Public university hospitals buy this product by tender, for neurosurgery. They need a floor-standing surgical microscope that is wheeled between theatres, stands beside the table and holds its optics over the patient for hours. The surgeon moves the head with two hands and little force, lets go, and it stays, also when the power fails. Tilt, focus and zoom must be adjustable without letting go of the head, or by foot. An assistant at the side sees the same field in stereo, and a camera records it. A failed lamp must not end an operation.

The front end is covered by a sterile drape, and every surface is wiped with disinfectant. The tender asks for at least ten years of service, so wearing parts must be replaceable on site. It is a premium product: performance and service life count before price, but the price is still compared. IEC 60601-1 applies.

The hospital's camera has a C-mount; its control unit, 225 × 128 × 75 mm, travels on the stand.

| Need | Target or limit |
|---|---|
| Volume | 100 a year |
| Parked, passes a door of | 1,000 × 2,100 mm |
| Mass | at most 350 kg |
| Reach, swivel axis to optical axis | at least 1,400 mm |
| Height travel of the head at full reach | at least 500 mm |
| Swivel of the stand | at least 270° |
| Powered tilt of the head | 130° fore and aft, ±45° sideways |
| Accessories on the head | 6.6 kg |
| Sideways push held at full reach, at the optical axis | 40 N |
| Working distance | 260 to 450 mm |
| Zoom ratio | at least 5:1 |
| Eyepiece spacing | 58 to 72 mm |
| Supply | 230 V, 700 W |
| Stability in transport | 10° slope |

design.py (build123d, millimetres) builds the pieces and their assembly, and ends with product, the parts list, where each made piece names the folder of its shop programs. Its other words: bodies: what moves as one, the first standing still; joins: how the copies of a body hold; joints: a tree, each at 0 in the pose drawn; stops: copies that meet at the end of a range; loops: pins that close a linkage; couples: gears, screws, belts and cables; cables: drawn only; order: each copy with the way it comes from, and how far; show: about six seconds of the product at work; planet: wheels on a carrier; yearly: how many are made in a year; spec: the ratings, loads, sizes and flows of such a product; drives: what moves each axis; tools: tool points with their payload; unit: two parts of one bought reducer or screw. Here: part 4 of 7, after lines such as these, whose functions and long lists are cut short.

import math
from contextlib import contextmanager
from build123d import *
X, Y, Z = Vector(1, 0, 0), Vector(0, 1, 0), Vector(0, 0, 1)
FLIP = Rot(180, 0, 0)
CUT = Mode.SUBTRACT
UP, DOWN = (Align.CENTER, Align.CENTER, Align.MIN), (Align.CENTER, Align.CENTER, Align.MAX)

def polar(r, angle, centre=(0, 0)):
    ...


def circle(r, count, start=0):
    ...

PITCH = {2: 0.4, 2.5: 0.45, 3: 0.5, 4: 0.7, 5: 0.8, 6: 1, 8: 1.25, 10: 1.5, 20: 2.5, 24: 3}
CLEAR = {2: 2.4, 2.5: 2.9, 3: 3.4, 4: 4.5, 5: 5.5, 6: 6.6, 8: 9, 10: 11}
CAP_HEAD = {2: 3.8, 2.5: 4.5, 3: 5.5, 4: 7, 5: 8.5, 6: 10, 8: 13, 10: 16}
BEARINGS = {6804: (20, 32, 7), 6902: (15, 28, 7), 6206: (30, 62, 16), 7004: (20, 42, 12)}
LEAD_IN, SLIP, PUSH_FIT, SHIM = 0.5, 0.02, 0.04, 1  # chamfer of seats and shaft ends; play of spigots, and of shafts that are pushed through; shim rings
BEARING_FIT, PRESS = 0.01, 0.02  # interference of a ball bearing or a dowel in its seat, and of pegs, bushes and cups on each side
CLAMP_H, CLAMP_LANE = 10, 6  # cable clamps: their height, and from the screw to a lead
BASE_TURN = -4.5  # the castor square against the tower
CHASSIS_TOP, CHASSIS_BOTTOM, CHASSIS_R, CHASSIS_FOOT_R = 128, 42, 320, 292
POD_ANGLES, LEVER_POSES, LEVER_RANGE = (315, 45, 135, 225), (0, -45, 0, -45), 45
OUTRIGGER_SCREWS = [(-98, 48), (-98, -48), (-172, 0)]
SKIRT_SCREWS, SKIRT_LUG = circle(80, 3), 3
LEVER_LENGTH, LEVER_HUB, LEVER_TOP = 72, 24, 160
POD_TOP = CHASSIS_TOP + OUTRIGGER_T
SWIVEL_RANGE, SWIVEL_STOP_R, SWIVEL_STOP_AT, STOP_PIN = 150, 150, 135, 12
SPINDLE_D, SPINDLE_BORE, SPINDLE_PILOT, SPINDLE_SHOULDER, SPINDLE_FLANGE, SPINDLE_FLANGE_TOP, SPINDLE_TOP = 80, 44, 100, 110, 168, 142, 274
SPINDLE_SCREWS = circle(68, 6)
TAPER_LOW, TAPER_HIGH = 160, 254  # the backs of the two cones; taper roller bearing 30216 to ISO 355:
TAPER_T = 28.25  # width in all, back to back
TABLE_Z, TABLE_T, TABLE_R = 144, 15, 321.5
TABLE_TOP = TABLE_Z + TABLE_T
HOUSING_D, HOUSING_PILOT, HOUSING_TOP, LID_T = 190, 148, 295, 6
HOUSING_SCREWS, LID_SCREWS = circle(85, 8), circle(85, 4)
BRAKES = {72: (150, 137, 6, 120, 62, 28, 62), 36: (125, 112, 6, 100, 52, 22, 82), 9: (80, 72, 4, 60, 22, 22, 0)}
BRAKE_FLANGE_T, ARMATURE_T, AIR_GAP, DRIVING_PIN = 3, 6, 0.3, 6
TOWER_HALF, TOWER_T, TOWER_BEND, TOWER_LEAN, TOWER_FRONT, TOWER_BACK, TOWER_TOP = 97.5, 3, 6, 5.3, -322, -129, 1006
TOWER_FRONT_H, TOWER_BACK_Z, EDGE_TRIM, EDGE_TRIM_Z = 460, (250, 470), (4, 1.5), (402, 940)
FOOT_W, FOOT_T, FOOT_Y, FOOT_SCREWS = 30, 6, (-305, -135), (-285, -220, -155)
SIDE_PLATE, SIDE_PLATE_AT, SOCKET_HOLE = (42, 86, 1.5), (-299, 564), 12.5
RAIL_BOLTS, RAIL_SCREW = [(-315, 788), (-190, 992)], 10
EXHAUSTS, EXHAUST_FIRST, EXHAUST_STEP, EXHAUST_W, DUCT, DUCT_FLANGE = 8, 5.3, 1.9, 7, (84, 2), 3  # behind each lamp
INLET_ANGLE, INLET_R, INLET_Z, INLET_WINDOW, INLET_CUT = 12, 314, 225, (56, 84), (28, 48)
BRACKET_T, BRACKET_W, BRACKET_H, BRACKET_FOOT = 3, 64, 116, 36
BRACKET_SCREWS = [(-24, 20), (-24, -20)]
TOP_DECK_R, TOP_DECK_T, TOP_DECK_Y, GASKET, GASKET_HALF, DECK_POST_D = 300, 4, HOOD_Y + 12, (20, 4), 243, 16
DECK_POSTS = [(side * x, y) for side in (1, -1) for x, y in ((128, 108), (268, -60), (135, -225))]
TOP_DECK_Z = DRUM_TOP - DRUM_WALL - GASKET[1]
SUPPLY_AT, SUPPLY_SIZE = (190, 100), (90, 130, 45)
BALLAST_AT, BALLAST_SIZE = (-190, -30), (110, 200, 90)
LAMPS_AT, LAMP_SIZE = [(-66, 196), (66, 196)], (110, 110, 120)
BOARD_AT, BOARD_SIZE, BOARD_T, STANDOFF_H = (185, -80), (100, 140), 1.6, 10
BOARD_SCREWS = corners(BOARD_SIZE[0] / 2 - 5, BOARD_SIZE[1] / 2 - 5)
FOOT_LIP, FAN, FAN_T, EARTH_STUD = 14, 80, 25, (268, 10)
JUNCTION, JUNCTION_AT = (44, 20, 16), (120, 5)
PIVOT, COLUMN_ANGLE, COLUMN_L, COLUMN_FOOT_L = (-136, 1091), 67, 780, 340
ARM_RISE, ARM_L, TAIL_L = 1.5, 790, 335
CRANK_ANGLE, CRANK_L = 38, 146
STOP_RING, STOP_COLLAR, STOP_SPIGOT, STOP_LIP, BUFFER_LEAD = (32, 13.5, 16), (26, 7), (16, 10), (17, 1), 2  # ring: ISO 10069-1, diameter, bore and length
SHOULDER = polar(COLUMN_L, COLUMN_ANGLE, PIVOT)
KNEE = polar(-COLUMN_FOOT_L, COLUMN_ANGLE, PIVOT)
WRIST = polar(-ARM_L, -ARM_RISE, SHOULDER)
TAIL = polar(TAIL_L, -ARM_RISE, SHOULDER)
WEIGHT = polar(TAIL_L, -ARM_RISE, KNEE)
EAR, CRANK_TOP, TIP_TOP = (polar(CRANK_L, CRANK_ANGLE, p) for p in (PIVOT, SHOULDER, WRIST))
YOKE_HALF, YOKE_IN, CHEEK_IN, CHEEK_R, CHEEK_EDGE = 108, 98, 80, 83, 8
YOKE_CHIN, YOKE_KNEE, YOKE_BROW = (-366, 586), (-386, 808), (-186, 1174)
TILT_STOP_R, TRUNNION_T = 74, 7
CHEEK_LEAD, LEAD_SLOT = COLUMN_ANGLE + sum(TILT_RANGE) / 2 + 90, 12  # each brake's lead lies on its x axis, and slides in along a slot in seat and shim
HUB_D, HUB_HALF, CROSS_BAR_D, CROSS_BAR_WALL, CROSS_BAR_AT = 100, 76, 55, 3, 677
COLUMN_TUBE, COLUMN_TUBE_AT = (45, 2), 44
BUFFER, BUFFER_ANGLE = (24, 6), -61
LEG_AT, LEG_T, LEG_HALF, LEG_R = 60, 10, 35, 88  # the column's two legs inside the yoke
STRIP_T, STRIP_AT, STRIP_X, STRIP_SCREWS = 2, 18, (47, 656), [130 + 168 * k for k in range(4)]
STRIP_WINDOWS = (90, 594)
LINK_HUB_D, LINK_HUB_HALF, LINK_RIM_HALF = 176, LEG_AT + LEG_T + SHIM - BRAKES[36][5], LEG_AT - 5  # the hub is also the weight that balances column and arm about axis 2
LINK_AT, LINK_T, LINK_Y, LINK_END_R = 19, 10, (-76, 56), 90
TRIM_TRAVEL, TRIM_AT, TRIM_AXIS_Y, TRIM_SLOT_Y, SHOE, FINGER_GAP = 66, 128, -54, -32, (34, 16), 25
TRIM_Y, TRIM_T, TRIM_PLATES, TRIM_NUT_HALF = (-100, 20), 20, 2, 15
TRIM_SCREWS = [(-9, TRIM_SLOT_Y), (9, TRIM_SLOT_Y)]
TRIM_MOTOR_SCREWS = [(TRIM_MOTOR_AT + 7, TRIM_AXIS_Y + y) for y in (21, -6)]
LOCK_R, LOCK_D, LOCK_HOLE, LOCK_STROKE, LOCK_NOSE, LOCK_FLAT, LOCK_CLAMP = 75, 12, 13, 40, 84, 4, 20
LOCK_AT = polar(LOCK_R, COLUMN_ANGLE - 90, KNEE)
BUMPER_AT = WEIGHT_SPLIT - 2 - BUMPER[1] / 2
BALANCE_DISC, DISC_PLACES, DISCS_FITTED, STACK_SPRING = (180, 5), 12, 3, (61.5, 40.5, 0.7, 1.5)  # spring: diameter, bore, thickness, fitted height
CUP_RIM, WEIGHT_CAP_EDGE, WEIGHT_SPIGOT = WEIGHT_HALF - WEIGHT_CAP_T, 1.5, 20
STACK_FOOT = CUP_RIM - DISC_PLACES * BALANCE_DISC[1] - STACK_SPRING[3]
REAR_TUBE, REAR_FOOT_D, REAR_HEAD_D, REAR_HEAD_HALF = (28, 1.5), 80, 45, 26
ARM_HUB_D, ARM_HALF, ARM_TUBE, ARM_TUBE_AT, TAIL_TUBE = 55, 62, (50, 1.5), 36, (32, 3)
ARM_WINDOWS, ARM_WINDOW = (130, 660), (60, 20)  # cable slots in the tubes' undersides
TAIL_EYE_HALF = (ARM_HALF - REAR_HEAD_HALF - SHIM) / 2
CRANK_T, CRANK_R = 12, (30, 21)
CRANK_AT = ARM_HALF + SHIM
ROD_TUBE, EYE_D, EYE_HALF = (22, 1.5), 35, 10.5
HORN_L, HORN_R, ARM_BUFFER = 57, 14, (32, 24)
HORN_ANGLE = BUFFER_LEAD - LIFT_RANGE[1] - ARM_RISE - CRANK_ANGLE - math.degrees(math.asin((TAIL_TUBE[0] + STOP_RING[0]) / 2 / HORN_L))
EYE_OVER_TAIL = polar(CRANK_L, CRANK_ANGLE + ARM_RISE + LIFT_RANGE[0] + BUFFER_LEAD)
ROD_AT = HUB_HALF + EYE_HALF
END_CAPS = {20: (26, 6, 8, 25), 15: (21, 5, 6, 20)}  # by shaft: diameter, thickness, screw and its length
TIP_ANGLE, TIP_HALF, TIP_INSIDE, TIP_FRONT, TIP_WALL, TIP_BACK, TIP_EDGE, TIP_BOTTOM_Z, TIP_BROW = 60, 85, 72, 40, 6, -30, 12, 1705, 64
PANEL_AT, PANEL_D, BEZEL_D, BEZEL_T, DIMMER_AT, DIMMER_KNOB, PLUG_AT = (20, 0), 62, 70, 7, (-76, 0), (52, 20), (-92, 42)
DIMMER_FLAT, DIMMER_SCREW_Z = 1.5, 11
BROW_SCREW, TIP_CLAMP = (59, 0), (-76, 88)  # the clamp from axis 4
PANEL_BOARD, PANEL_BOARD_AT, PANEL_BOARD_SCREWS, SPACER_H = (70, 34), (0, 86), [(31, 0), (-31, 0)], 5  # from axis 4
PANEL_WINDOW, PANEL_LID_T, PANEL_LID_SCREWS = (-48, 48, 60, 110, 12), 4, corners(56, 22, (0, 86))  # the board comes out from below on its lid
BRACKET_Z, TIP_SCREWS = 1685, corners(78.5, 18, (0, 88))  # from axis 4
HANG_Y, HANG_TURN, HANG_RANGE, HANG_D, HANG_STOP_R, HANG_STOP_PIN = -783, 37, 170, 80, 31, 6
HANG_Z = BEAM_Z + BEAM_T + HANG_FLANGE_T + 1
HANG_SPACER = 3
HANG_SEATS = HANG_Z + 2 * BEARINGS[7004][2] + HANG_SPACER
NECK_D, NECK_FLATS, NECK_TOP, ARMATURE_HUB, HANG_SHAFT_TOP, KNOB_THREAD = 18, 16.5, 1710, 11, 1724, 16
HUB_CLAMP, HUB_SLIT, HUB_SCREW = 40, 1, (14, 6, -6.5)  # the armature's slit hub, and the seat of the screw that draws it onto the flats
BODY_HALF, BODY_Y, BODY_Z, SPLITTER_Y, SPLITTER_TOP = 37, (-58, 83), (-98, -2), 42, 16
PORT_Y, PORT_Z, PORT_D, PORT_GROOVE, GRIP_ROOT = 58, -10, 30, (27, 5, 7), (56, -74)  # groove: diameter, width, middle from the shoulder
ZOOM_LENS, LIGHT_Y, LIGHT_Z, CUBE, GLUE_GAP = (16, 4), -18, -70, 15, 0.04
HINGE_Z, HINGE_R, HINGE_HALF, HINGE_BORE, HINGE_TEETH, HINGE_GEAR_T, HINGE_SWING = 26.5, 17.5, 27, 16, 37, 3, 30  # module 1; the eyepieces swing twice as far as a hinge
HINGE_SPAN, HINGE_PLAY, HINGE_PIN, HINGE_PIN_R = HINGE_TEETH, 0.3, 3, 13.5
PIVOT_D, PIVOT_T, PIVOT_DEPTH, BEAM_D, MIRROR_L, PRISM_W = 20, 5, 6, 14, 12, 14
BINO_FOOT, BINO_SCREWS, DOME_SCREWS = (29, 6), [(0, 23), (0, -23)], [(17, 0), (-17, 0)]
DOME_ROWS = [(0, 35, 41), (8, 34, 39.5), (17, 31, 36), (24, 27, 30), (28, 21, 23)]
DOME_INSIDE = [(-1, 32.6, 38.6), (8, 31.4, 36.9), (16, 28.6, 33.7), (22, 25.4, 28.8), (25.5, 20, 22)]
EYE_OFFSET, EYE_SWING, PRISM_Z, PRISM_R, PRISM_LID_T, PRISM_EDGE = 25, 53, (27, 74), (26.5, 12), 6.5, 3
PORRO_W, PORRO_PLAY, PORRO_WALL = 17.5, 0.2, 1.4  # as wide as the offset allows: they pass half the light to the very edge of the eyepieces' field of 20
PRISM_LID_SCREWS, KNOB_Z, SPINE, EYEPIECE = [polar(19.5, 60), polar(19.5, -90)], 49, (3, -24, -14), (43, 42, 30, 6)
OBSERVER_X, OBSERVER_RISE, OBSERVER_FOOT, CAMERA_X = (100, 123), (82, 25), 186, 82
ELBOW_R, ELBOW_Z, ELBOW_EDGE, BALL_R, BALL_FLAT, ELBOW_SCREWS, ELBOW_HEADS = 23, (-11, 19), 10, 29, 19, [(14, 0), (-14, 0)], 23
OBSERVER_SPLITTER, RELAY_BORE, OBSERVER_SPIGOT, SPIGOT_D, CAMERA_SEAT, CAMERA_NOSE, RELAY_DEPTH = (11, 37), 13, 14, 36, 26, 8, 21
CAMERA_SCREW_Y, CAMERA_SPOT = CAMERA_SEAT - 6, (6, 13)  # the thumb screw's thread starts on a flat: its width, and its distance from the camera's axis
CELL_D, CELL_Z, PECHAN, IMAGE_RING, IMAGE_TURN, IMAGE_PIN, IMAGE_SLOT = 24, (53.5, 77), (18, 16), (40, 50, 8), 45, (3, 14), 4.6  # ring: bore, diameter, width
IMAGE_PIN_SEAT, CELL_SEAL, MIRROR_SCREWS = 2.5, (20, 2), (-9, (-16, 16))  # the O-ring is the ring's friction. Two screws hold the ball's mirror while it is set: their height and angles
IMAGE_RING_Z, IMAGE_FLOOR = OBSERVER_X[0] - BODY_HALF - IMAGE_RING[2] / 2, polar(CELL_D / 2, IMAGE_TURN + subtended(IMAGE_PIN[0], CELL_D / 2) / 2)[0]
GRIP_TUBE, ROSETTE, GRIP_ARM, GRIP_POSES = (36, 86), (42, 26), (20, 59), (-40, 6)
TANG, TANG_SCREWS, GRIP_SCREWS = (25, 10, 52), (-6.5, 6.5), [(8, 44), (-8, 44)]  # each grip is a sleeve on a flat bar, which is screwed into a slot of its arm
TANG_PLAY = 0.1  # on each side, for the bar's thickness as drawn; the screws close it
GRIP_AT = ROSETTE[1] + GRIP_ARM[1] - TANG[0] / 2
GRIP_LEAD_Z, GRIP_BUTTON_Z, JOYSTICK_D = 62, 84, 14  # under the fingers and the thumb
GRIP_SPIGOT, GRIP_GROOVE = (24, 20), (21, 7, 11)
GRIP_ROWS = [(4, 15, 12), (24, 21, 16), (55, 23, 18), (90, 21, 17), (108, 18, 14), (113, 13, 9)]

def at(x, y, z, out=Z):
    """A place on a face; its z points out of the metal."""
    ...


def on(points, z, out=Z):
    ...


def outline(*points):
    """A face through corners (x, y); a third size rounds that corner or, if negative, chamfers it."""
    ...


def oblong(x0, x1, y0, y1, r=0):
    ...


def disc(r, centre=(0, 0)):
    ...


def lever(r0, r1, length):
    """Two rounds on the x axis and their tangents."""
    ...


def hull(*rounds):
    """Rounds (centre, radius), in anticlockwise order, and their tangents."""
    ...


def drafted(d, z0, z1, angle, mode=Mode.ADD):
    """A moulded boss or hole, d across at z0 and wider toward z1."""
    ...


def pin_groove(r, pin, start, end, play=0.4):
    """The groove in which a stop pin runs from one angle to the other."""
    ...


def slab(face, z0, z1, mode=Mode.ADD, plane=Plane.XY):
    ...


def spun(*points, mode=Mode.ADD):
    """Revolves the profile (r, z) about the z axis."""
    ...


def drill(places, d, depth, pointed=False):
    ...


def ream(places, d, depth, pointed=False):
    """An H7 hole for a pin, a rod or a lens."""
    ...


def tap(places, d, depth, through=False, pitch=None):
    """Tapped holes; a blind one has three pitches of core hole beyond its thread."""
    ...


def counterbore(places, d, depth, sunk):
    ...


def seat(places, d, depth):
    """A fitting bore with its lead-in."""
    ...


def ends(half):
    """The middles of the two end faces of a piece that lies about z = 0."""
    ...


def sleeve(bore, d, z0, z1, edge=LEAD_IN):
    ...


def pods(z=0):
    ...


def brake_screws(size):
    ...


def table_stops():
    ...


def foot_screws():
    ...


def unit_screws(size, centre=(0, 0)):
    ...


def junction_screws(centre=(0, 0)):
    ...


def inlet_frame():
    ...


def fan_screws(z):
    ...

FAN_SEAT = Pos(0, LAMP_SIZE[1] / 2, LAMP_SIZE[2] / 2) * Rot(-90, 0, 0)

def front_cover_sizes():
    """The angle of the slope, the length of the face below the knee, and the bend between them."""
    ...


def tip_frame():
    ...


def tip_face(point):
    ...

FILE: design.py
def roof(span, width):
    """The side of a prism that sends a beam of this width back, this far from where it came in."""
    half = (span + width) / 2
    return outline((-half, 0), (half, 0), (half - width, width), (width - half, width))


def make_link_prism():
    with BuildPart() as glass:
        slab(roof(HINGE_SPAN, PRISM_W), -PRISM_W / 2, PRISM_W / 2, plane=Plane.YZ)
    return glass.part


PORRO_CORNER, PORRO_SPAN = Pos(-EYE_OFFSET / 2, EYE_OFFSET / 2), EYE_OFFSET / math.sqrt(2)


def make_porro_prisms():
    """Their cemented faces lie in z = 0; the upper one takes the beam from the pivot."""
    with BuildPart() as glass:
        for turn, way in ((225, Pos()), (315, FLIP)):
            with BuildPart(mode=Mode.PRIVATE) as prism:
                slab(Pos(PORRO_SPAN / 2, 0) * roof(PORRO_SPAN, PORRO_W), -PORRO_W, PORRO_W, plane=Plane.XZ)
                slab(lever(PORRO_W / 2 - 0.05, PORRO_W / 2 - 0.05, PORRO_SPAN), 0, PORRO_W, Mode.INTERSECT)
            add(PORRO_CORNER * Rot(0, 0, turn) * way * prism.part)
    return glass.part


def superellipse(z, a, b, power=2.5):
    points = [Vector(*(size * math.copysign(round(abs(v), 9) ** (2 / power), v) for size, v in zip((a, b), p)), z) for p in circle(1, 24)]
    return Face(Wire([Edge.make_spline(points, periodic=True)]))


def dome_loft(rows):
    return Solid.make_loft([superellipse(*row).outer_wire() for row in rows])


def make_binocular_dome():
    """Covers the link's prism. z = 0 lies on the link."""
    with BuildPart() as dome:
        add(dome_loft(DOME_ROWS))
        add(dome_loft(DOME_INSIDE), mode=CUT)
        with Locations(*DOME_SCREWS):
            drafted(9.4, 0, DOME_INSIDE[-1][0] + 0.3, 0.6)
            drafted(6.2, 3, DOME_ROWS[-1][0], 0.6, CUT)
        drill(on(DOME_SCREWS, 3), CLEAR[3], 3)
    return dome.part


def housing_outline():
    """The eyepiece's axis is z; the pivot lies toward -x."""
    return hull(((0, 0), PRISM_R[0]), ((-EYE_OFFSET / 2, EYE_OFFSET / 2), PORRO_W / 2 + PORRO_PLAY + PORRO_WALL), ((-EYE_OFFSET, 0), PRISM_R[1]))


def make_prism_housing():
    z0, top, r = PRISM_Z[0], PRISM_Z[1] - PRISM_LID_T, PORRO_W / 2 + PORRO_PLAY
    legs = [PORRO_CORNER * Rot(0, 0, turn) * lever(r, r, PORRO_SPAN) for turn in (225, 315)]
    with BuildPart() as housing:
        slab(housing_outline(), z0, top)
        slab(outline((-2 * EYE_OFFSET, z0), (PRISM_R[0], z0, 16), (PRISM_R[0], top), (-2 * EYE_OFFSET, top)), -PRISM_R[0] - 1, PRISM_R[0] + 1, Mode.INTERSECT, Plane.XZ)
        for leg in legs:
            slab(leg, z0 + PIVOT_T, top, CUT)
        ream(on([(-EYE_OFFSET, 0)], z0, -Z), PIVOT_D, PIVOT_T)
        slab(Pos(-EYE_OFFSET, 0) * pin_groove(HINGE_PIN_R, HINGE_PIN, -EYE_SWING / 2, EYE_SWING / 2), z0, z0 + 3, CUT)
        tap(on(PRISM_LID_SCREWS, top), 3, 8)
        ream([at(PRISM_R[0], 0, KNOB_Z, X)], 5, 9, pointed=True)
    return housing.part


def eyepiece_screw(r):
    return at(r, 0, PRISM_Z[1] - PRISM_LID_T / 2 - 0.25, X)


def make_prism_lid():
    top = PRISM_Z[1]
    with BuildPart() as lid:
        slab(housing_outline(), top - PRISM_LID_T, top)
        fillet(lid.edges().group_by(Axis.Z)[-1], PRISM_EDGE)
        seat([Pos(0, 0, top)], EYEPIECE[2], PRISM_LID_T)
        counterbore(on(PRISM_LID_SCREWS, top), 3, PRISM_LID_T, 3.5)
        tap([eyepiece_screw(PRISM_R[0])], 3, PRISM_R[0] - EYEPIECE[2] / 2 + 1, through=True)
    return lid.part


def make_eyepiece():
    d, h, plug, depth = EYEPIECE
    r = d / 2
    with BuildPart() as eyepiece:
        spun((0, -depth), (plug / 2 - SLIP, -depth, -LEAD_IN), (plug / 2 - SLIP, 0), (r, 0), (r, 10, -1), (r - 1.5, 10), (r - 1.5, 13), (r + 0.5, 13, -1), (r + 0.5, h - 15, -1), (r - 2, h - 15), (r - 2, h - 9), (r, h - 8), (r, h, 2),
             (r - 5, h), (r - 8, h - 6), (0, h - 5))
        with Locations((0, 0, h - 12)), PolarLocations(r - 2, 24):  # dioptre ticks
            Box(0.8, 0.8, 4, mode=CUT)
    return eyepiece.part


def make_spacing_knob():
    with BuildPart() as knob:
        spun((0, -8), (2.5 + PRESS, -8, -0.3), (2.5 + PRESS, 0), (4, 0), (4, 2), (7.5, 2), (7.5, 21, -1), (0, 21))
        with Locations((0, 0, 4)), PolarLocations(7.7, 16):
            Cylinder(0.7, 17, align=UP, mode=CUT)
    return knob.part


def clamp_groove(r, shoulder, way, groove):
    """The corners of the groove in a spigot on whose floor a screw bears, in rising order."""
    d, width, middle = groove
    z = shoulder + way * middle
    return (r, z - width / 2), (d / 2, z - width / 2), (d / 2, z + width / 2), (r, z + width / 2)


def camera_screw(r):
    return at(-r, CAMERA_SCREW_Y, CAMERA_X - BODY_HALF, -X)


def observer_tube():
    """As it leaves the lathe. z = 0 lies on the head's side."""
    length, r, bore, spigot, shelf = OBSERVER_X[0] - BODY_HALF, PORT_D / 2 - SLIP, RELAY_BORE / 2, SPIGOT_D / 2 - SLIP, CAMERA_X - BODY_HALF - CUBE / 2
    rings = [corner for z in (15, 21) for corner in ((24, z), (23.4, z), (23.4, z + 1.6), (24, z + 1.6))]
    land, step, end = IMAGE_RING[0] / 2 - 2 * SLIP, length - IMAGE_RING[2], length + OBSERVER_SPIGOT
    with BuildPart() as turned:
        spun((bore, -16), (r, -16, -LEAD_IN), *clamp_groove(r, 0, -1, PORT_GROOVE), (r, 0), (24, 0, -LEAD_IN), (24, 5), (21, 5), (21, 11), (24, 11), *rings, (24, 28), (CAMERA_SEAT, 31),
             (CAMERA_SEAT, step, -LEAD_IN), (land, step), (land, length, -0.3), (spigot, length), (spigot, end, -LEAD_IN), (CELL_D / 2, end, -1), (CELL_D / 2, shelf), (bore, shelf))
    return turned.part


def make_observer_tube():
    port, (width, flat) = [at(0, CAMERA_SEAT, CAMERA_X - BODY_HALF, Y)], CAMERA_SPOT
    with BuildPart() as tube:
        add(observer_tube())
        ream(port, ZOOM_LENS[0], CAMERA_NOSE + ZOOM_LENS[1] + 0.5)
        drill(port, RELAY_BORE, CAMERA_SEAT - 6)
        slab(Pos(CAMERA_SCREW_Y, CAMERA_X - BODY_HALF) * lever(width / 2, width / 2, width), -CAMERA_SEAT, -flat, CUT, Plane.YZ)
        tap([camera_screw(flat)], 3, flat - ZOOM_LENS[0] / 2 + 1, through=True)
        slab(oblong(-SPIGOT_D, SPIGOT_D, -SPIGOT_D, -IMAGE_FLOOR), IMAGE_RING_Z - IMAGE_SLOT / 2, IMAGE_RING_Z + IMAGE_SLOT / 2, CUT)  # its floor stops the ring's pin
        tap(moved(Pos(0, 0, OBSERVER_X[1] - BODY_HALF) * Rot(0, 0, OBSERVER_RISE[1]), elbow_clamps(SPIGOT_D / 2)), 4, (SPIGOT_D - CELL_D) / 2 + 0.5, through=True)
    return tube.part


def image_pin(r):
    return at(0, -r, IMAGE_RING_Z, -Y)


def make_prism_cell():
    """Holds the first relay lens and the Pechan prism."""
    (z0, z1), r, lens_cell, prism_cell, floor = CELL_Z, CELL_D / 2 - SLIP, ZOOM_LENS[0] / 2, (PECHAN[0] + GLUE_GAP) / 2, CELL_D / 2 - 0.85 * CELL_SEAL[1]
    with BuildPart() as cell:
        spun((lens_cell, z0), (r, z0), (r, z0 + 0.7), (floor, z0 + 0.7), (floor, z0 + 3.2), (r, z0 + 3.2), (r, z1, -0.3), (prism_cell, z1), (prism_cell, z1 - PECHAN[1]),
             (RELAY_BORE / 2, z1 - PECHAN[1]), (RELAY_BORE / 2, z0 + ZOOM_LENS[1]), (lens_cell, z0 + ZOOM_LENS[1]))
        ream([image_pin(CELL_D / 2)], IMAGE_PIN[0], IMAGE_PIN_SEAT, pointed=True)
    return cell.part


def make_cell_seal():
    bore, cord = CELL_SEAL
    with BuildPart() as ring:
        Torus((bore + cord) / 2, cord / 2)
    return ring.part


def make_pechan_prism():
    with BuildPart() as glass:
        Cylinder(PECHAN[0] / 2, PECHAN[1], align=DOWN)
    return glass.part


def make_image_ring():
    bore, d, width = IMAGE_RING
    with BuildPart() as ring:
        sleeve(bore, d, IMAGE_RING_Z - width / 2 + 0.1, IMAGE_RING_Z + width / 2 - 0.1)
        ream([image_pin(d / 2)], IMAGE_PIN[0], (d - bore) / 2 + 0.5)
    return ring.part


def make_camera_knob():
    with BuildPart() as screw:
        spun((0, -12), (1.5, -12, -0.3), (1.5, 0), (3, 0), (3, 5), (6, 5, -0.3), (6, 7.5, -0.3), (0, 7.5))
        with Locations((0, 0, 5)), PolarLocations(6.2, 18):
            Cylinder(0.5, 2.5, align=UP, mode=CUT)
    return screw.part


def make_camera_splitter():
    with BuildPart() as glass:
        Box(CUBE, CUBE, CUBE)
    return glass.part


def make_observer_splitter():
    side, length = OBSERVER_SPLITTER
    with BuildPart() as glass:
        Box(length, side, side, align=UP)
    return glass.part


def make_camera_head():
    """With its C-mount adapter: 1 inch x 32, flange distance 17.526. The chip lies 40 above the shoulder, and the adapter's ring focuses it by 2 each way."""
    with BuildPart() as camera:
        spun((0, 8), (6, 8), (6, -CAMERA_NOSE), (8 - SLIP, -CAMERA_NOSE, -LEAD_IN), (8 - SLIP, 0), (13, 0), (13, 6), (19, 8), (19, 24, -1), (17.5, 24), (17.5, 27), (19, 27), (19, 40, -1), (16, 40), (16, 43), (18, 43), (18, 50, 2), (0, 50))
        slab(disc(6, (0, 17)), -32, 0, plane=Plane.XZ)
    return camera.part


def elbow_clamps(r):
    return [at(0, side * r, OBSERVER_X[0] - OBSERVER_X[1] + OBSERVER_SPIGOT / 2, Y * side) for side in (1, -1)]


def elbow_screws(x, out):
    return [at(x, *point, out) for point in ELBOW_SCREWS]


def elbow_outline():
    return lever(ELBOW_R, ELBOW_R - 3, OBSERVER_RISE[0] - BALL_FLAT)


def make_observer_elbow():
    """The middle of its mirror is at the origin; z runs out along the tube, and x toward the ball."""
    z0, top = OBSERVER_X[0] - OBSERVER_X[1], OBSERVER_RISE[0] - BALL_FLAT
    mouth = [Pos(0, 0, z0) * FLIP]
    with BuildPart() as elbow:
        slab(elbow_outline(), *ELBOW_Z)
        fillet(elbow.edges().group_by(Axis.Z)[-1], ELBOW_EDGE)
        slab(oblong(top, 2 * top, -ELBOW_R, ELBOW_R), *ELBOW_Z, CUT)
        slab(disc(ELBOW_R), z0, ELBOW_Z[0])
        seat(mouth, SPIGOT_D, OBSERVER_SPIGOT + 0.5)
        ream(mouth, HINGE_BORE, MIRROR_L - z0)
        drill([at(top, 0, 0, X)], RELAY_BORE, top)
        counterbore(elbow_clamps(ELBOW_R), 4, ELBOW_R - SPIGOT_D / 2 + 1, 1)
        drill(elbow_screws(top, X), CLEAR[5], top - ELBOW_HEADS)
        drill(elbow_screws(-ELBOW_R, -X), CAP_HEAD[5] + 0.5, ELBOW_R + ELBOW_HEADS)
    return elbow.part


def observer_ball():
    """As it leaves the lathe. The middle of the ball and of its mirror is at the origin."""
    foot, r, neck, land = OBSERVER_FOOT - OBSERVER_X[1], HINGE_HALF - 0.5, BALL_FLAT - 1, 0.5
    back = math.sqrt(BALL_R ** 2 - neck ** 2) + land
    points = [(neck, back), (neck, foot - 14), (r, foot - 14), (r, foot), (0, foot), (0, -BALL_R - land)]
    arcs = [Edge.make_three_point_arc(points[-1], polar(BALL_R, -45, (0, -land)), (BALL_R, -land)), Edge.make_three_point_arc((BALL_R, land), polar(BALL_R, 25, (0, land)), points[0])]
    lines = [Edge.make_line(a, b) for a, b in [((BALL_R, -land), (BALL_R, land)), *zip(points, points[1:])]]
    return Solid.revolve(Plane.XZ.location * Face(Wire([*arcs, *lines])), 360, Axis.Z)


def mirror_screws(r):
    z, angles = MIRROR_SCREWS
    return [Rot(0, 0, 115 - OBSERVER_RISE[1] + angle) * at(r, 0, z, X) for angle in angles]


def make_observer_ball():
    """x runs on from the elbow."""
    (side, length), foot = OBSERVER_SPLITTER, Pos(0, 0, OBSERVER_FOOT - OBSERVER_X[1]) * Rot(0, 0, -OBSERVER_RISE[1])
    with BuildPart() as ball:
        add(observer_ball())
        slab(oblong(-2 * BALL_R, -BALL_FLAT, -BALL_R, BALL_R), -BALL_R - 1, BALL_R, CUT)
        slab(oblong(-length / 2 - 3, length / 2 + 3, -side / 2 - 0.25, side / 2 + 0.25, 3), -side - 0.5, 0, CUT, Plane(foot))
        ream([foot], HINGE_BORE, OBSERVER_FOOT - OBSERVER_X[1] + MIRROR_L)
        drill([at(-BALL_FLAT, 0, 0, -X)], RELAY_BORE, BALL_FLAT)
        tap(elbow_screws(-BALL_FLAT, -X), 5, 12)
        tap(moved(foot, on(BINO_SCREWS, 0)), 4, 9)
        drill(mirror_screws(BALL_R), 4, BALL_R - 16)
        tap(mirror_screws(16), 3, 16 - HINGE_BORE / 2 + 0.5, through=True)
    return ball.part


def make_grip_tube():
    (d, length), (spigot, reach) = GRIP_TUBE, GRIP_SPIGOT
    r = spigot / 2 - SLIP
    with BuildPart() as tube:
        spun((CLEAR[8] / 2, 0), (d / 2, 0, -LEAD_IN), (d / 2, length, -LEAD_IN), (r, length), *clamp_groove(r, length, 1, GRIP_GROOVE), (r, length + reach, -LEAD_IN),
             (7, length + reach), (7, length - 10), (CLEAR[8] / 2, length - 10))
    return tube.part


def rosette():
    """The grip's arm as it leaves the lathe."""
    (d, h), (arm, length), (spigot, reach) = ROSETTE, GRIP_ARM, GRIP_SPIGOT
    rings = [corner for z in (4, 19) for corner in ((d / 2, z), (d / 2 - 0.6, z), (d / 2 - 0.6, z + 1.6), (d / 2, z + 1.6))]
    with BuildPart() as turned:
        spun((0, reach + 1), (spigot / 2, reach + 1), (spigot / 2, 0, -LEAD_IN), (d / 2, 0, -1), *rings, (d / 2, h, -2), (arm / 2 + 6, h), (arm / 2, h + 22), (arm / 2, h + length, -1), (0, h + length))
    return turned.part


def make_grip_arm():
    (d, h), (arm, length), slot = ROSETTE, GRIP_ARM, TANG[1] / 2 + TANG_PLAY
    with BuildPart() as fork:
        add(rosette())
        slab(oblong(-slot, slot, -arm, arm), h + length - TANG[0], h + length, CUT)
        counterbore([at(side * arm / 2, 0, GRIP_AT + z, X * side) for z in TANG_SCREWS for side in (1, -1)], 4, arm / 2 - slot + 1, 1)
        tap([at(d / 2, 0, GRIP_GROOVE[2], X)], 6, d, through=True)
    return fork.part


def make_grip_tang():
    """In the grip's frame."""
    w, t, length = TANG
    with BuildPart() as tang:
        slab(oblong(-w / 2, w / 2, -t / 2, t / 2), -GRIP_ARM[0] / 2 + 1, length)
        tap([at(x, t / 2, z, Y) for x, z in [*GRIP_SCREWS, *((x, 0) for x in TANG_SCREWS)]], 4, t, through=True)
    return tang.part


def make_clamp_knob():
    with BuildPart() as knob:
        spun((0, -16), (3, -16, -0.6), (3, 0), (7, 0), (7, 8), (16, 10, 2), (16, 20, 3), (0, 20))
        with PolarLocations(18, 6):
            Cylinder(5, 20, align=UP, mode=CUT)
    return knob.part


def make_handgrip():
    """Along z from the arm's axis, which lies along x."""
    (w, t, length), top = TANG, GRIP_ROWS[-1][0]
    with BuildPart() as grip:
        loft([superellipse(*row, 3) for row in GRIP_ROWS])
        drill([at(30, 0, 0, X)], GRIP_ARM[0] + 0.6, 60)
        slab(oblong(-w / 2 - 0.15, w / 2 + 0.15, -t / 2 - 0.15, t / 2 + 0.15), 0, length + 0.5, CUT)
        counterbore([at(x, 20, z, Y) for x, z in GRIP_SCREWS], 4, 27, 5)
        drill([at(0, -20, GRIP_BUTTON_Z, -Y)], 12, 16)
        drill([at(0, -20, GRIP_LEAD_Z, -Y)], 9, 20)
        drill([Pos(0, 0, top)], JOYSTICK_D, top - length)
    return grip.part


def make_thumb_joystick():
    """z = 0 is the grip's end."""
    r = JOYSTICK_D / 2
    with BuildPart() as stick:
        spun((0, -14), (r - 0.1, -14), (r - 0.1, 0), (r + 1, 0), (r + 1, 1.5, 0.5), (2, 3), (2, 5), (5, 5), (5, 8, 1.5), (0, 8))
    return stick.part


def make_grip_button():
    with BuildPart() as button:
        spun((0, -13), (5.9, -13), (5.9, 2, 1.5), (0, 2))
    return button.part


# ---------------------------------------------------------------- every copy, in the order of assembly

PLACES, BODIES, JOINS, ORDER, STANDARD = {}, {"base": []}, [], [], {}
benches = [ORDER]


def approach(place, way):
    return [round(v, 6) for v in (Location(place.position).inverse() * place * Pos(way)).position]


def put(pieces, body, places, way=Z, travel=60, **joins):
    """Places a piece, or the parts of one bought unit with a body for each. It comes from its own direction way."""
    pieces, bodies = (pieces, body) if isinstance(pieces, tuple) else ((pieces,), (body,))
    names = []
    for place in places if isinstance(places, list) else [places]:
        for piece, body in zip(pieces, bodies):
            PLACES.setdefault(piece, []).append(place)
            names.append(f"{piece}-{len(PLACES[piece])}")
            BODIES.setdefault(body, []).append(names[-1])
        step = {"put": names[-len(pieces):], "from": approach(place, way), "travel": travel}
        bench = benches[-1]
        if not bench:
            bench.append({"put": step["put"]})
        elif len(names) > len(pieces) == 1 and bench[-1].get("from") == step["from"]:
            bench[-1]["put"] += step["put"]
        else:
            bench.append(step)
        for kind, mates in joins.items():
            JOINS.extend([step["put"][0], mate, kind] for mate in (mates if isinstance(mates, list) else [mates]))
    return names if len(names) > 1 else names[0]


def with_last(piece, body, place):
    """A further part of the unit that was put last, in a place of its own."""
    PLACES.setdefault(piece, []).append(place)
    name = f"{piece}-{len(PLACES[piece])}"
    BODIES.setdefault(body, []).append(name)
    benches[-1][-1]["put"].append(name)
    return name


@contextmanager
def group(name, way=Z, travel=100, path=None):
    """What is put inside is built on a bench of its own, and then fitted as one."""
    benches.append([])
    yield
    steps = benches.pop()
    moves = {"path": [list(p) for p in path]} if path else {"from": [round(v, 6) for v in way], "travel": travel}
    benches[-1] += [{"group": name, "steps": steps}, {"put": ["@" + name], **(moves if benches[-1] else {})}]


def moved(frame, places):
    return [frame * place for place in places]


def screws(kind, d, length, body, places, travel=0):
    name = f"{kind} screw {'' if kind == 'Tapping' else 'M'}{d}x{length}"
    norm = {"Cap": "ISO4762 M", "Countersunk": "ISO10642 M", "Button": "ISO7380 M", "Set": "ISO4026 M", "Tapping": "TAPPING "}[kind]
    STANDARD[name] = {"bought": f"{norm}{d}x{length}", "finish": BRIGHT}
    return put(name, body, places, travel=travel or length + 2)


def cable_bushes(bore, d, body, places, into):
    name = f"Cable bush {bore}x{d}"
    STANDARD[name] = {"bought": f"slit rubber cable grommet, bore {bore}, for a hole of {d}", "material": "rubber EPDM", "finish": "black rubber"}
    return put(name, body, places, travel=10, press=into)


def cable_clamp(bore, count, body, place, spacer=0):
    """Takes the pull of a lead where it leaves a link. Gives its frame, at the height of the leads."""
    name = f"Cable clamp {bore}x{count}"
    STANDARD[name] = {"bought": f"screw-on cable clamp for {count} x {bore}", "material": "PA66", "finish": "white plastic"}
    put(name, body, place, travel=20)
    screws("Button", 3, 25 if spacer else 16, body, place * Pos(0, 0, CLAMP_H))
    return place * Pos(0, 0, CLAMP_H / 2)


def dowels(d, length, body, places, into):
    name = f"Dowel {d}x{length}"
    STANDARD[name] = {"bought": f"hardened dowel pin ISO 8734, {d} m6 x {length}", "material": "hardened steel", "finish": "bright steel"}
    return put(name, body, places, travel=length, press=into)


def shims(bore, d, body, places, thickness=SHIM, **words):
    name = f"Shim {bore}x{d}x{thickness}"
    STANDARD[name] = {"bought": f"{'shim ring' if thickness < 3 else 'spacer ring'} {bore} x {d} x {thickness}", "material": "stainless steel", "finish": "stainless steel"}
    return put(name, body, places, **words)


def bearings(number, housing, outer_body, inner_body, mouths):
    """A bearing pressed flush into each of these mouths of the housing."""
    rings = f"Bearing {number} outer", f"Bearing {number} inner"
    for ring in rings:
        STANDARD[ring] = {"bought": f"BEARING {number}"} if number < 7000 else {"bought": "angular contact ball bearing 7004, sealed, 20 x 42 x 12", "material": "bearing steel", "finish": "bright steel"}
    return put(rings, (outer_body, inner_body), [mouth * Pos(0, 0, -BEARINGS[number][2]) for mouth in mouths], travel=25, press=housing)


def bearing_pair(number, housing, outer_body, inner_body, frame, half, spacer=None):
    """A bearing in each end of an eye. The spacer between their inner rings is matched to the eye's shoulders; a short one is a bought ring."""
    bore, _, width = BEARINGS[number]
    first, second = moved(frame, ends(half))
    bearings(number, housing, outer_body, inner_body, [first])
    if spacer:
        put(spacer, inner_body, frame, -Z, 2 * half)
    else:
        shims(bore, bore + (4 if bore < 30 else 10), inner_body, frame * Pos(0, 0, width - half), round(2 * (half - width)), way=-Z)
    bearings(number, housing, outer_body, inner_body, [second])


def copies(name, piece):
    return [place * piece for place in PLACES[name]]


def made(material, finish, **words):
    return {"material": material, "finish": finish, **words}


def bought(name, material, finish, grams=None, **words):
    return {"bought": name, "material": material, "finish": finish, **({"grams": grams} if grams else {}), **words}


def tapped(d, places, depth, pitch=None, male=False):
    return [{"male": male, "d": d, "pitch": pitch or PITCH[d], "from": list(p.position), "to": list((p * Pos(0, 0, -depth)).position)} for p in places]


ALU, ALU_SHEET, STAINLESS, STEEL, C45, SHAFT_STEEL = "aluminium 6061-T6", "aluminium 5052-H32", "stainless steel 304", "mild steel S235", "steel C45", "stainless steel 303"
HOUSING_PLASTIC, BRASS, TUBE_STEEL = "PC-ABS V0", "brass C360", "structural steel S355"
WHITE, BLUE, GREY, BLACK, BRIGHT, SILVER = "#eceeee paint", "#2f9fe0 paint", "#3d4348 paint", "#151617 paint", "stainless steel", "aluminium"
CASTOR = "swivel castor 100 x 30 with central lock, stem M20 x 1.5, 150 kg"
TRIM_DRIVE = "lead screw drive Tr16 x 4, self-locking, with planetary gear motor 24 V 60 rpm 1 N m and encoder"
TILT_GEAR = "high-torque strain wave reducer 14, 100 to 1, 10 N m, housed with crossed roller bearing and seals, 41 long"
TILT_MOTOR = "flat brushless servo motor 32, 24 V 20 W 32 mN m, with Hall sensors, driver, reference input and brake output"
TILT_BRAKE = "spring-applied brake 39 x 14, 0.32 N m, 24 V 7 W, closed without current"
OPTICS_DRIVE = "lead screw stepper motor 15, 5 V 0.25 A, M3 x 0.5, with nut"


# Chassis with its four pods
BASE = Rot(0, 0, BASE_TURN)
PODS = moved(BASE, pods())
put("Chassis", "base", BASE)
for k, (pod, pose) in enumerate(zip(PODS, LEVER_POSES), 1):
    with group(f"pod {k}", Z, 140):
        put("Outrigger", "base", pod * Pos(0, 0, CHASSIS_TOP))
        put("Pod skirt", "base", pod * Pos(0, 0, CHASSIS_TOP), -Z)
        screws("Cap", 3, 10, "base", moved(pod, on(SKIRT_SCREWS, CHASSIS_TOP - SKIRT_LUG, -Z)))
        with group(f"castor {k}", -Z, 160):
            put(("Castor stem", "Castor fork", "Castor wheel", "Castor lock"), ("base", f"fork {k}", f"wheel {k}", f"lock {k}"), pod * Rot(0, 0, pose))
            put("Castor nut", "base", pod * Pos(0, 0, CHASSIS_TOP))
        put("Lock lever", f"lock {k}", pod * Rot(0, 0, pose))
        screws("Button", 4, 12, f"lock {k}", pod * Pos(0, 0, LEVER_TOP))
    screws("Countersunk", 10, 25, "base", moved(pod, on(OUTRIGGER_SCREWS, POD_TOP)))
BASE_STOP = dowels(STOP_PIN, 30, "base", BASE * Pos(*polar(SWIVEL_STOP_R, SWIVEL_STOP_AT), CHASSIS_TOP - 17), "Chassis-1")

# Axis 1
put("Spindle", "base", BASE)
screws("Countersunk", 10, 30, "base", moved(BASE, on(SPINDLE_SCREWS, SPINDLE_FLANGE_TOP)))
with group("turntable", Z, 160):
    put("Swivel housing", "turret", Pos())
    put(("Taper cup", "Taper cone"), ("turret", "base"), [Pos(0, 0, TAPER_LOW + TAPER_T) * FLIP, Pos(0, 0, TAPER_HIGH - TAPER_T)], Z, 80, press="Swivel housing-1")
    put("Spindle seal", "turret", Pos(0, 0, TABLE_Z + 3), -Z, press="Swivel housing-1")
    put("Turntable", "turret", Pos(), -Z)
    screws("Countersunk", 8, 30, "turret", on(HOUSING_SCREWS, TABLE_Z, -Z))
    put("Deck post", "turret", on(DECK_POSTS, (TABLE_TOP + TOP_DECK_Z - TOP_DECK_T) / 2))
    screws("Countersunk", 5, 25, "turret", on(DECK_POSTS, TABLE_Z, -Z))
    TABLE_STOPS = dowels(STOP_PIN, 28, "turret", on(table_stops(), TABLE_TOP, -Z), "Turntable-1")
put("Spindle nut", "base", Pos(0, 0, TAPER_HIGH))
put("Brake lid", "turret", Pos(0, 0, HOUSING_TOP))
screws("Cap", 6, 16, "turret", on(LID_SCREWS, HOUSING_TOP + LID_T))
put("Swivel shim", "turret", Pos(0, 0, HOUSING_TOP + LID_T))
put("Brake 72 magnet", "turret", Pos(0, 0, SPINDLE_TOP))
with_last("Brake 72 armature", "base", BASE * Pos(0, 0, SPINDLE_TOP))
screws("Cap", 6, 10, "turret", on(brake_screws(72), HOUSING_TOP + LID_T + SHIM + BRAKE_FLANGE_T))

# Tower
TOWER = Location(Plane((0, TOWER_FRONT, TABLE_TOP), x_dir=-X, z_dir=(0, *polar(1, TOWER_LEAN))))
LOCK = Location(Plane((-TOWER_HALF, *LOCK_AT), x_dir=-Z, z_dir=-X))
with group("tower"):
    put("Tower", "turret", TOWER)
    put("Tower wall", "turret", TOWER, X, weld="Tower-1")  # MAG, dressed flush before painting
    for side, wall in ((1, "Tower-1"), (-1, "Tower wall-1")):
        put("Tower foot", "turret", Pos(side * (TOWER_HALF - TOWER_T - FOOT_W / 2), 0, TABLE_TOP), -Z, weld=wall)
    put("Tower back", "turret", Pos(0, TOWER_BACK, 0) * Rot(90, 0, 0), -Z, weld=["Tower-1", "Tower wall-1"])
    put("Lock bush", "turret", LOCK, travel=30, weld="Tower wall-1")  # in a jig that stands for the parked column
screws("Cap", 8, 20, "turret", on(foot_screws(), TABLE_TOP + FOOT_T))
for side, wall in ((1, "Tower-1"), (-1, "Tower wall-1")):
    put("Edge trim", "turret", Pos(side * TOWER_HALF, TOWER_BACK, sum(EDGE_TRIM_Z) / 2) * Rot(0, 90 - 90 * side, 0), Y, 20, glue=wall)
SOCKET = Pos(TOWER_HALF, *SIDE_PLATE_AT) * Plane.YZ.location
put("Side plate", "turret", SOCKET)
put("Pedal socket", "turret", SOCKET * Pos(0, 0, SIDE_PLATE[2]), travel=20)
put("Socket nut", "turret", SOCKET * FLIP * Pos(0, 0, TOWER_T), travel=20)

# Electrics
for piece, centre, size in [("Power supply", SUPPLY_AT, SUPPLY_SIZE), ("Lamp ballast", BALLAST_AT, BALLAST_SIZE), *(("Xenon lamp", lamp, LAMP_SIZE) for lamp in LAMPS_AT)]:
    put(piece, "turret", Pos(*centre, TABLE_TOP), travel=160)
    screws("Cap", 4, 10, "turret", on(unit_screws(size, centre), TABLE_TOP + 2))
for lamp in LAMPS_AT:
    fan = Pos(*lamp, TABLE_TOP) * FAN_SEAT
    put("Lamp fan", "turret", fan)
    put("Lamp duct", "turret", fan * Pos(0, 0, FAN_T) * Rot(0, 0, 180 * (lamp[0] < 0)))
    screws("Cap", 4, 35, "turret", moved(fan, fan_screws(FAN_T + DUCT_FLANGE)), 70)
put("Fibre junction", "turret", Pos(*JUNCTION_AT, TABLE_TOP))
screws("Cap", 4, 10, "turret", on(junction_screws(JUNCTION_AT), TABLE_TOP + 3))
put("Board standoff", "turret", moved(Pos(*BOARD_AT), on(BOARD_SCREWS, TABLE_TOP)))
put("Main board", "turret", Pos(*BOARD_AT, TABLE_TOP + STANDOFF_H))
screws("Cap", 3, 6, "turret", moved(Pos(*BOARD_AT), on(BOARD_SCREWS, TABLE_TOP + STANDOFF_H + BOARD_T)))
put("Inlet bracket", "turret", inlet_frame())
screws("Cap", 4, 10, "turret", moved(inlet_frame(), on(BRACKET_SCREWS, BRACKET_T)))

INLET = inlet_frame() * Pos(0, 0, INLET_Z - TABLE_TOP) * Plane.YZ.location * Rot(0, 0, 180)  # the switch lies below the socket, and the cord leaves upward
put("Mains inlet", "turret", INLET)
screws("Button", 3, 6, "turret", moved(INLET, on([(20, 0), (-20, 0)], 3)))
put("Earth washer", "turret", Pos(*EARTH_STUD, TABLE_TOP))  # its teeth bite through the paint
put("Earth lug", "turret", Pos(*EARTH_STUD, TABLE_TOP + 0.5))
screws("Cap", 4, 10, "turret", Pos(*EARTH_STUD, TABLE_TOP + 1.3))

# Yoke and rails


def across(point, angle=0):
    """The frame of a pivot: z along the stand's x, x at that angle from the rear toward the top."""
    return Location(Plane((0, *point), x_dir=(0, *polar(1, angle)), z_dir=X))


def sides(frame, z):
    return moved(frame, ends(z))


def end_caps(shaft, body, faces):
    put("Large end cap" if shaft == 20 else "Small end cap", body, faces)
    screws("Countersunk", *END_CAPS[shaft][2:], body, [face * Pos(0, 0, END_CAPS[shaft][1]) for face in faces])


def braked_pivot(hub, frame, body, hub_body, half):
    """A brake and a trunnion from each side; the armature is clocked by the hub."""
    for end, hub_end in zip(sides(frame, half), sides(hub, half)):
        put("Brake shim", body, end * Pos(0, 0, BRAKES[36][5] - SHIM))
        put("Brake 36 magnet", body, end)
        with_last("Brake 36 armature", hub_body, hub_end)
        put("Trunnion", body, end)
        screws("Countersunk", 6, 20, body, moved(end, on(brake_screws(36), BRAKES[36][5] + BRAKE_FLANGE_T + TRUNNION_T)))


def ringed_stop(body, face, plate):
    put("Stop stud", body, face, travel=20, weld=plate)
    return put("Stop ring", body, face * Pos(0, 0, STOP_COLLAR[1]), travel=20)


YOKE, COLUMN, LINK = across(PIVOT), across(PIVOT, COLUMN_ANGLE), across(KNEE, -ARM_RISE)
ARM, CRANK, REAR = across(SHOULDER, 180 - ARM_RISE), across(SHOULDER, CRANK_ANGLE), across(WEIGHT, COLUMN_ANGLE)
with group("yoke", path=[(0, -120, 0), (0, 0, 500)]):
    put("Front cover", "turret", Location(Plane((0, *YOKE_KNEE), x_dir=-X, z_dir=(0, *polar(1, front_cover_sizes()[0] - 90)))))
    put("Right cheek", "turret", YOKE, weld="Front cover-1")  # TIG, dressed flush before painting
    put("Left cheek", "turret", YOKE, -Z, weld="Front cover-1")
with group("rails", Y, 500):
    put("Push rail", "turret", Pos())
    put("Right brace", "turret", Pos(), -Z, weld="Push rail-1")  # TIG, at its end and where it crosses the rail, so that the two brace each other
    put("Left brace", "turret", Pos(), -Z, weld="Push rail-1")
    for bolt, tubes in zip(RAIL_BOLTS, (["Push rail-1"] * 2, ["Right brace-1", "Left brace-1"])):
        for end, tube in zip(sides(across(bolt), YOKE_HALF), tubes):
            put("Rail plug", "turret", end, -Z, 30, weld=tube)
shims(10.5, 24, "turret", [end for bolt in RAIL_BOLTS for end in sides(across(bolt), TOWER_HALF)], YOKE_IN - TOWER_HALF, way=X, travel=120)  # as tower and yoke measure
screws("Cap", RAIL_SCREW, 30, "turret", [end * FLIP for bolt in RAIL_BOLTS for end in sides(across(bolt), TOWER_HALF - TOWER_T)])

# Column with the lower link; all stainless frames are TIG welded in jigs
FOOT, FRONT_STRIP, REAR_STRIP = COLUMN * Pos(-COLUMN_FOOT_L, 0), COLUMN * Rot(-90, 0, 0), COLUMN * Rot(90, 0, 0)
with group("column", path=[(0, *polar(-18, COLUMN_ANGLE)), (0, 350, 0), (0, 0, 700)]):
    put("Main hub", "column", COLUMN)
    tubes = put("Column tube", "column", [COLUMN * Pos(0, 0, z) for z in (COLUMN_TUBE_AT, -COLUMN_TUBE_AT)], X, weld="Main hub-1")
    put("Cross bar", "column", COLUMN * Pos(CROSS_BAR_AT, 0), X, weld=tubes)
    forks = put("Fork plate", "column", sides(COLUMN * Pos(COLUMN_L, 0), HUB_HALF), weld="Cross bar-1")
    legs = put("Column leg", "column", sides(FOOT, LEG_AT), -X, weld="Main hub-1")
    TILT_STOPS = [ringed_stop("column", face, leg) for face, leg in zip(sides(COLUMN * Pos(-TILT_STOP_R, 0), LEG_AT + LEG_T), legs)]
    bearings(6206, "Main hub-1", "column", "turret", sides(COLUMN, HUB_HALF))
    for end, fork in zip(sides(COLUMN * Pos(COLUMN_L, 0), HUB_HALF), forks):
        bearings(6804, fork, "column", "crank", [end * FLIP])
    put("Tail buffer", "column", sides(COLUMN * Pos(CROSS_BAR_AT, 0) * Rot(0, 0, BUFFER_ANGLE), ARM_HALF - TAIL_EYE_HALF), X, 20, glue="Cross bar-1")
    with group("rear strip", Vector(approach(REAR_STRIP, Z))):
        put("Rear strip", "column", REAR_STRIP * Pos(0, 0, STRIP_AT))
        put("Window grommet", "column", [REAR_STRIP * Pos(x, 0, STRIP_AT) for x in STRIP_WINDOWS], glue="Rear strip-1")
        put("Strip standoff", "column", [REAR_STRIP * Pos(x, 0) for x in STRIP_SCREWS], -Z)
        screws("Button", 5, 10, "column", [REAR_STRIP * Pos(x, 0, STRIP_AT + STRIP_T) for x in STRIP_SCREWS])
    with group("lower link", Vector(0, *polar(1, -ARM_RISE)), 160):
        put("Link hub", "link", LINK)
        put("Right link plate", "link", LINK * Pos(0, 0, LINK_AT), X, weld="Link hub-1")
        put("Left link plate", "link", LINK * Pos(0, 0, -LINK_AT - LINK_T), X, weld="Link hub-1")
        bearings(6206, "Link hub-1", "link", "column", sides(LINK, LINK_HUB_HALF))
        put(("Trim motor", "Trim screw", "Trim nut"), ("link", "trim screw", "trim"), LINK, -Y, 80)
        for out in (Z, -Z):
            screws("Countersunk", 5, 18, "link", moved(LINK, on(TRIM_MOTOR_SCREWS, out.Z * (LINK_AT + LINK_T), out)))
            trim = LINK * Pos(TRIM_AT, 0)
            put("Trim shoe", "trim", trim * Pos(0, 0, out.Z * (LINK_AT + LINK_T / 2) - LINK_T / 2 - 0.3), out)
            for k in range(TRIM_PLATES):
                put("Trim weight", "trim", trim * Pos(0, 0, out.Z * (LINK_AT + LINK_T + 0.3 + (k + 0.5) * TRIM_T)), out)
            screws("Cap", 6, 65, "trim", moved(trim, on(TRIM_SCREWS, out.Z * (LINK_AT + LINK_T + 0.3 + TRIM_PLATES * TRIM_T), out)))
    braked_pivot(LINK, FOOT, "column", "link", LINK_HUB_HALF)
braked_pivot(COLUMN, across(PIVOT, CHEEK_LEAD), "turret", "column", HUB_HALF)
put("Pivot cap", "turret", sides(YOKE, YOKE_HALF))
put("Lock bolt", "lock bolt", LOCK)
LOCK_KNOB = put("Clamp knob", "turret", LOCK * at(LOCK_FLAT + 16, 0, LOCK_CLAMP, X), travel=20)

# Arm with the crank
with group("arm", Vector(0, *polar(1, COLUMN_ANGLE)), 100):
    put("Arm hub", "arm", ARM)
    tubes = put("Arm tube", "arm", [ARM * Pos(0, 0, z) for z in (ARM_TUBE_AT, -ARM_TUBE_AT)], X, weld="Arm hub-1")
    put("Wrist hub", "arm", ARM * Pos(ARM_L, 0), X, weld=tubes)
    for z in (ARM_HALF - TAIL_EYE_HALF, TAIL_EYE_HALF - ARM_HALF):
        tail = ARM * Rot(0, 0, 180) * Pos(0, 0, z)
        tube = put("Tail tube", "arm", tail, X, weld="Arm hub-1")
        put("Tail eye", "arm", tail * Pos(TAIL_L, 0), X, weld=tube)
        put("Arm buffer", "arm", tail * Pos(EYE_OVER_TAIL[0], 0), Y, 20, glue=tube)
    for tube, z in zip(tubes, (ARM_TUBE_AT, -ARM_TUBE_AT)):
        put("Slot grommet", "arm", [ARM * Pos(x, 0, z) for x in ARM_WINDOWS], Y, 20, glue=tube)
    bearing_pair(6804, "Arm hub-1", "arm", "crank", ARM, ARM_HALF, "Hub spacer")
    bearing_pair(6804, "Wrist hub-1", "arm", "tip", across(WRIST), ARM_HALF, "Hub spacer")
    shims(20, 26, "crank", sides(CRANK, ARM_HALF))
    LIFT_STOPS = []
    for side, horn in zip((1, -1), sides(CRANK * Pos(*polar(HORN_L, HORN_ANGLE)), CRANK_AT)):
        with group(f"crank plate {side}", X * side, 60):
            LIFT_STOPS.append(ringed_stop("crank", horn * FLIP, put("Crank plate", "crank", CRANK * Pos(0, 0, side * (CRANK_AT + CRANK_T / 2) - CRANK_T / 2))))
shims(20, 26, "crank", sides(CRANK, CRANK_AT + CRANK_T), way=-X)  # chosen as the welded fork measures, and slid in
put("Arm shaft", "crank", CRANK, travel=190)
end_caps(20, "crank", sides(CRANK, HUB_HALF + BEARINGS[6804][2]))

# Levelling rods
UPPER = across(CRANK_TOP, 180 - ARM_RISE)
with group("upper rod"):
    put("Upper tube", "upper rod", UPPER)
    for x, body in ((0, "crank"), (ARM_L, "tip")):
        put("Upper eye", "upper rod", UPPER * Pos(x, 0), X if x else -X, weld="Upper tube-1")
    for k, (x, body) in enumerate(((0, "crank"), (ARM_L, "tip")), 1):
        bearing_pair(6902, f"Upper eye-{k}", "upper rod", body, UPPER * Pos(x, 0), ARM_HALF, "Eye spacer")
    shims(15, 21, "crank", sides(UPPER, ARM_HALF))
for rod, end in zip(("right rod", "left rod"), sides(across(EAR, COLUMN_ANGLE), ROD_AT)):
    with group(rod, Y, 200):
        tube = put("Level tube", rod, end)
        eyes = [put("Level eye", rod, end * Pos(x, 0), X if x else -X, weld=tube) for x in (0, COLUMN_L)]
        for eye, x, body in zip(eyes, (0, COLUMN_L), ("turret", "crank")):
            bearing_pair(6902, eye, rod, body, end * Pos(x, 0), EYE_HALF)
        put("Ear pin", "turret", end * Pos(0, 0, EYE_HALF + SHIM), -Z, 30)
        shims(15, 21, "turret", end * Pos(0, 0, EYE_HALF))
        shims(15, 21, "crank", end * Pos(COLUMN_L, 0, -EYE_HALF) * FLIP)
    screws("Countersunk", 8, 25, "turret", end * Pos(0, 0, YOKE_HALF - ROD_AT))
put("Crank shaft", "crank", UPPER, travel=200)
end_caps(15, "crank", sides(UPPER, ROD_AT + EYE_HALF))

# Rear rod and counterweight
with group("rear rod", path=[(0, 150, 0), (0, 0, 600)]):
    put("Rear tube", "rear rod", REAR)
    put("Rear foot", "rear rod", REAR, -X, weld="Rear tube-1")
    put("Rear head", "rear rod", across(TAIL), Y, weld="Rear tube-1")
    bearing_pair(6206, "Rear foot-1", "rear rod", "link", REAR, LINK_AT - SHIM)
    bearing_pair(6804, "Rear head-1", "rear rod", "arm", across(TAIL), REAR_HEAD_HALF, "Tail spacer")
    shims(30, 40, "link", sides(REAR, LINK_AT - SHIM))
    shims(20, 26, "arm", sides(across(TAIL), REAR_HEAD_HALF))
put("Tail shaft", "arm", across(TAIL), travel=130)
end_caps(20, "arm", sides(across(TAIL), ARM_HALF))
put("Weight axle", "link", REAR, travel=170)
put("Inner weight", "link", sides(REAR, 0), travel=110)
put("Bumper ring", "link", sides(REAR, BUMPER_AT))
put("Outer weight", "link", sides(REAR, 0))
put("Axle nut", "link", sides(REAR, STACK_FOOT), travel=90)
STACK = [sides(REAR, STACK_FOOT + k * BALANCE_DISC[1]) for k in range(DISC_PLACES + 1)]
for pair in STACK[:DISCS_FITTED]:
    put("Balance disc", "link", pair, travel=90)
for pair in STACK[DISCS_FITTED:-1]:
    shims(42, 62, "link", pair, BALANCE_DISC[1], travel=90)
put("Stack spring", "link", STACK[-1])
for k, rim_face in enumerate(sides(REAR, CUP_RIM), 1):
    with group(f"weight cap {k}", Vector(approach(rim_face, Z)), 60):
        put("Cap stud", "link", rim_face, -Z, 30, weld=put("Weight cap", "link", rim_face))  # TIG from outside, ground flush before polishing

# The two strips squeeze the column's tubes between them, and hide the cables
put("Front strip", "column", FRONT_STRIP * Pos(0, 0, STRIP_AT), travel=40)
screws("Button", 5, 10, "column", [FRONT_STRIP * Pos(x, 0, STRIP_AT + STRIP_T) for x in STRIP_SCREWS])

# Tip with its controls, guard and cage
TIP, HANG = tip_frame(), Pos(0, HANG_Y)
for shaft, bore, d, point in (("Wrist shaft", 20, 24, WRIST), ("Tip shaft", 15, 19, TIP_TOP)):
    put(shaft, "tip", across(point), travel=150)
    shims(bore, d, "tip", sides(across(point), ARM_HALF), TIP_INSIDE - SHIM - ARM_HALF)
with group("tip", Vector(0, *polar(1, TIP_ANGLE + 90)), 150):
    put("Tip front", "tip", TIP)
    put("Right tip cheek", "tip", TIP, weld="Tip front-1")  # TIG, dressed flush before painting
    put("Left tip cheek", "tip", TIP, -Z, weld="Tip front-1")
    put("Panel bezel", "tip", TIP * tip_face(PANEL_AT), glue="Tip front-1")
    put("Balance keypad", "tip", TIP * tip_face(PANEL_AT) * Pos(0, 0, BEZEL_T - 2), glue="Panel bezel-1")
    screws("Button", 4, 6, "tip", TIP * tip_face(BROW_SCREW))
    put(("Dimmer", "Dimmer spindle"), ("tip", "dimmer"), TIP * tip_face(DIMMER_AT), -Z)
    put("Dimmer nut", "tip", TIP * tip_face(DIMMER_AT))
    put("Dimmer knob", "dimmer", TIP * tip_face(DIMMER_AT))
    screws("Set", 4, 8, "dimmer", TIP * tip_face(DIMMER_AT) * at(DIMMER_FLAT + 8, 0, DIMMER_SCREW_Z, X), DIMMER_KNOB[0] / 2)
    put("Harness socket", "tip", TIP * tip_face(PLUG_AT))
    put("Socket nut", "tip", TIP * tip_face(PLUG_AT) * FLIP * Pos(0, 0, TIP_WALL))
    put("Harness plug", "tip", TIP * tip_face(PLUG_AT), press="Harness socket-1")  # held by its push-pull latch
for bore, d, point in ((8.4, 24, WRIST), (6.4, 19, TIP_TOP)):  # chosen as the welded tip measures, and slid in
    shims(bore, d, "tip", sides(across(point, TIP_ANGLE - 90), TIP_INSIDE - SHIM), way=X)
screws("Countersunk", 8, 30, "tip", sides(TIP, TIP_HALF))

# Axis 4
HANGER = HANG * Rot(0, 0, HANG_TURN)
put("Swivel bracket", "tip", HANG, -Z, 100)
screws("Cap", 6, 25, "tip", moved(HANG, on(TIP_SCREWS, BRACKET_Z + 6.5, -Z)))
with group("hanger swivel", -Z, 80):
    put("Hanger housing", "tip", HANG)
    bearings(7004, "Hanger housing-1", "tip", "hanger", [HANG * Pos(0, 0, HANG_Z) * FLIP])
    shims(20, 26, "hanger", HANG * Pos(0, 0, HANG_Z + BEARINGS[7004][2]), HANG_SPACER)
    bearings(7004, "Hanger housing-1", "tip", "hanger", [HANG * Pos(0, 0, HANG_SEATS)])
    with group("hanger shaft", -Z, 90):
        put("Hanger shaft", "hanger", HANGER)
        HANG_STOP = dowels(HANG_STOP_PIN, 16, "hanger", HANGER * Pos(HANG_STOP_R, 0, HANG_Z + 4 - 16), "Hanger shaft-1")
    put("Hanger nut", "hanger", HANGER * Pos(0, 0, HANG_SEATS))
put("Brake 9 magnet", "tip", HANG * Pos(0, 0, TIP_BOTTOM_Z - BRAKES[9][5]), travel=42)
ARMATURE = HANGER * Pos(0, 0, TIP_BOTTOM_Z - BRAKES[9][5])
JOINS.append([with_last("Brake 9 armature", "hanger", ARMATURE), "Hanger shaft-1", "clamp"])
screws("Cap", 4, 35, "tip", moved(HANG, on(brake_screws(9), TIP_BOTTOM_Z + BRAKE_FLANGE_T)))
screws("Cap", 4, 16, "hanger", ARMATURE * at(*HUB_SCREW, Y), 55)
PANEL = HANG * Pos(*PANEL_BOARD_AT, BRACKET_Z + SPACER_H)
with group("panel board", -Z, 40):
    put("Panel lid", "tip", HANG * Pos(0, 0, BRACKET_Z))
    shims(3.2, 6, "tip", moved(PANEL, on(PANEL_BOARD_SCREWS, -SPACER_H)), SPACER_H)
    put("Panel board", "tip", PANEL)
    screws("Button", 3, 10, "tip", moved(PANEL, on(PANEL_BOARD_SCREWS, BOARD_T)))
screws("Countersunk", 3, 10, "tip", moved(HANG, on(PANEL_LID_SCREWS, BRACKET_Z - PANEL_LID_T, -Z)))
TIP_GRIP = cable_clamp(5, 1, "tip", HANG * Pos(*TIP_CLAMP, BRACKET_Z) * FLIP * Rot(0, 0, -90))
put("Star knob", "hanger", HANGER * Pos(0, 0, NECK_TOP), travel=16)
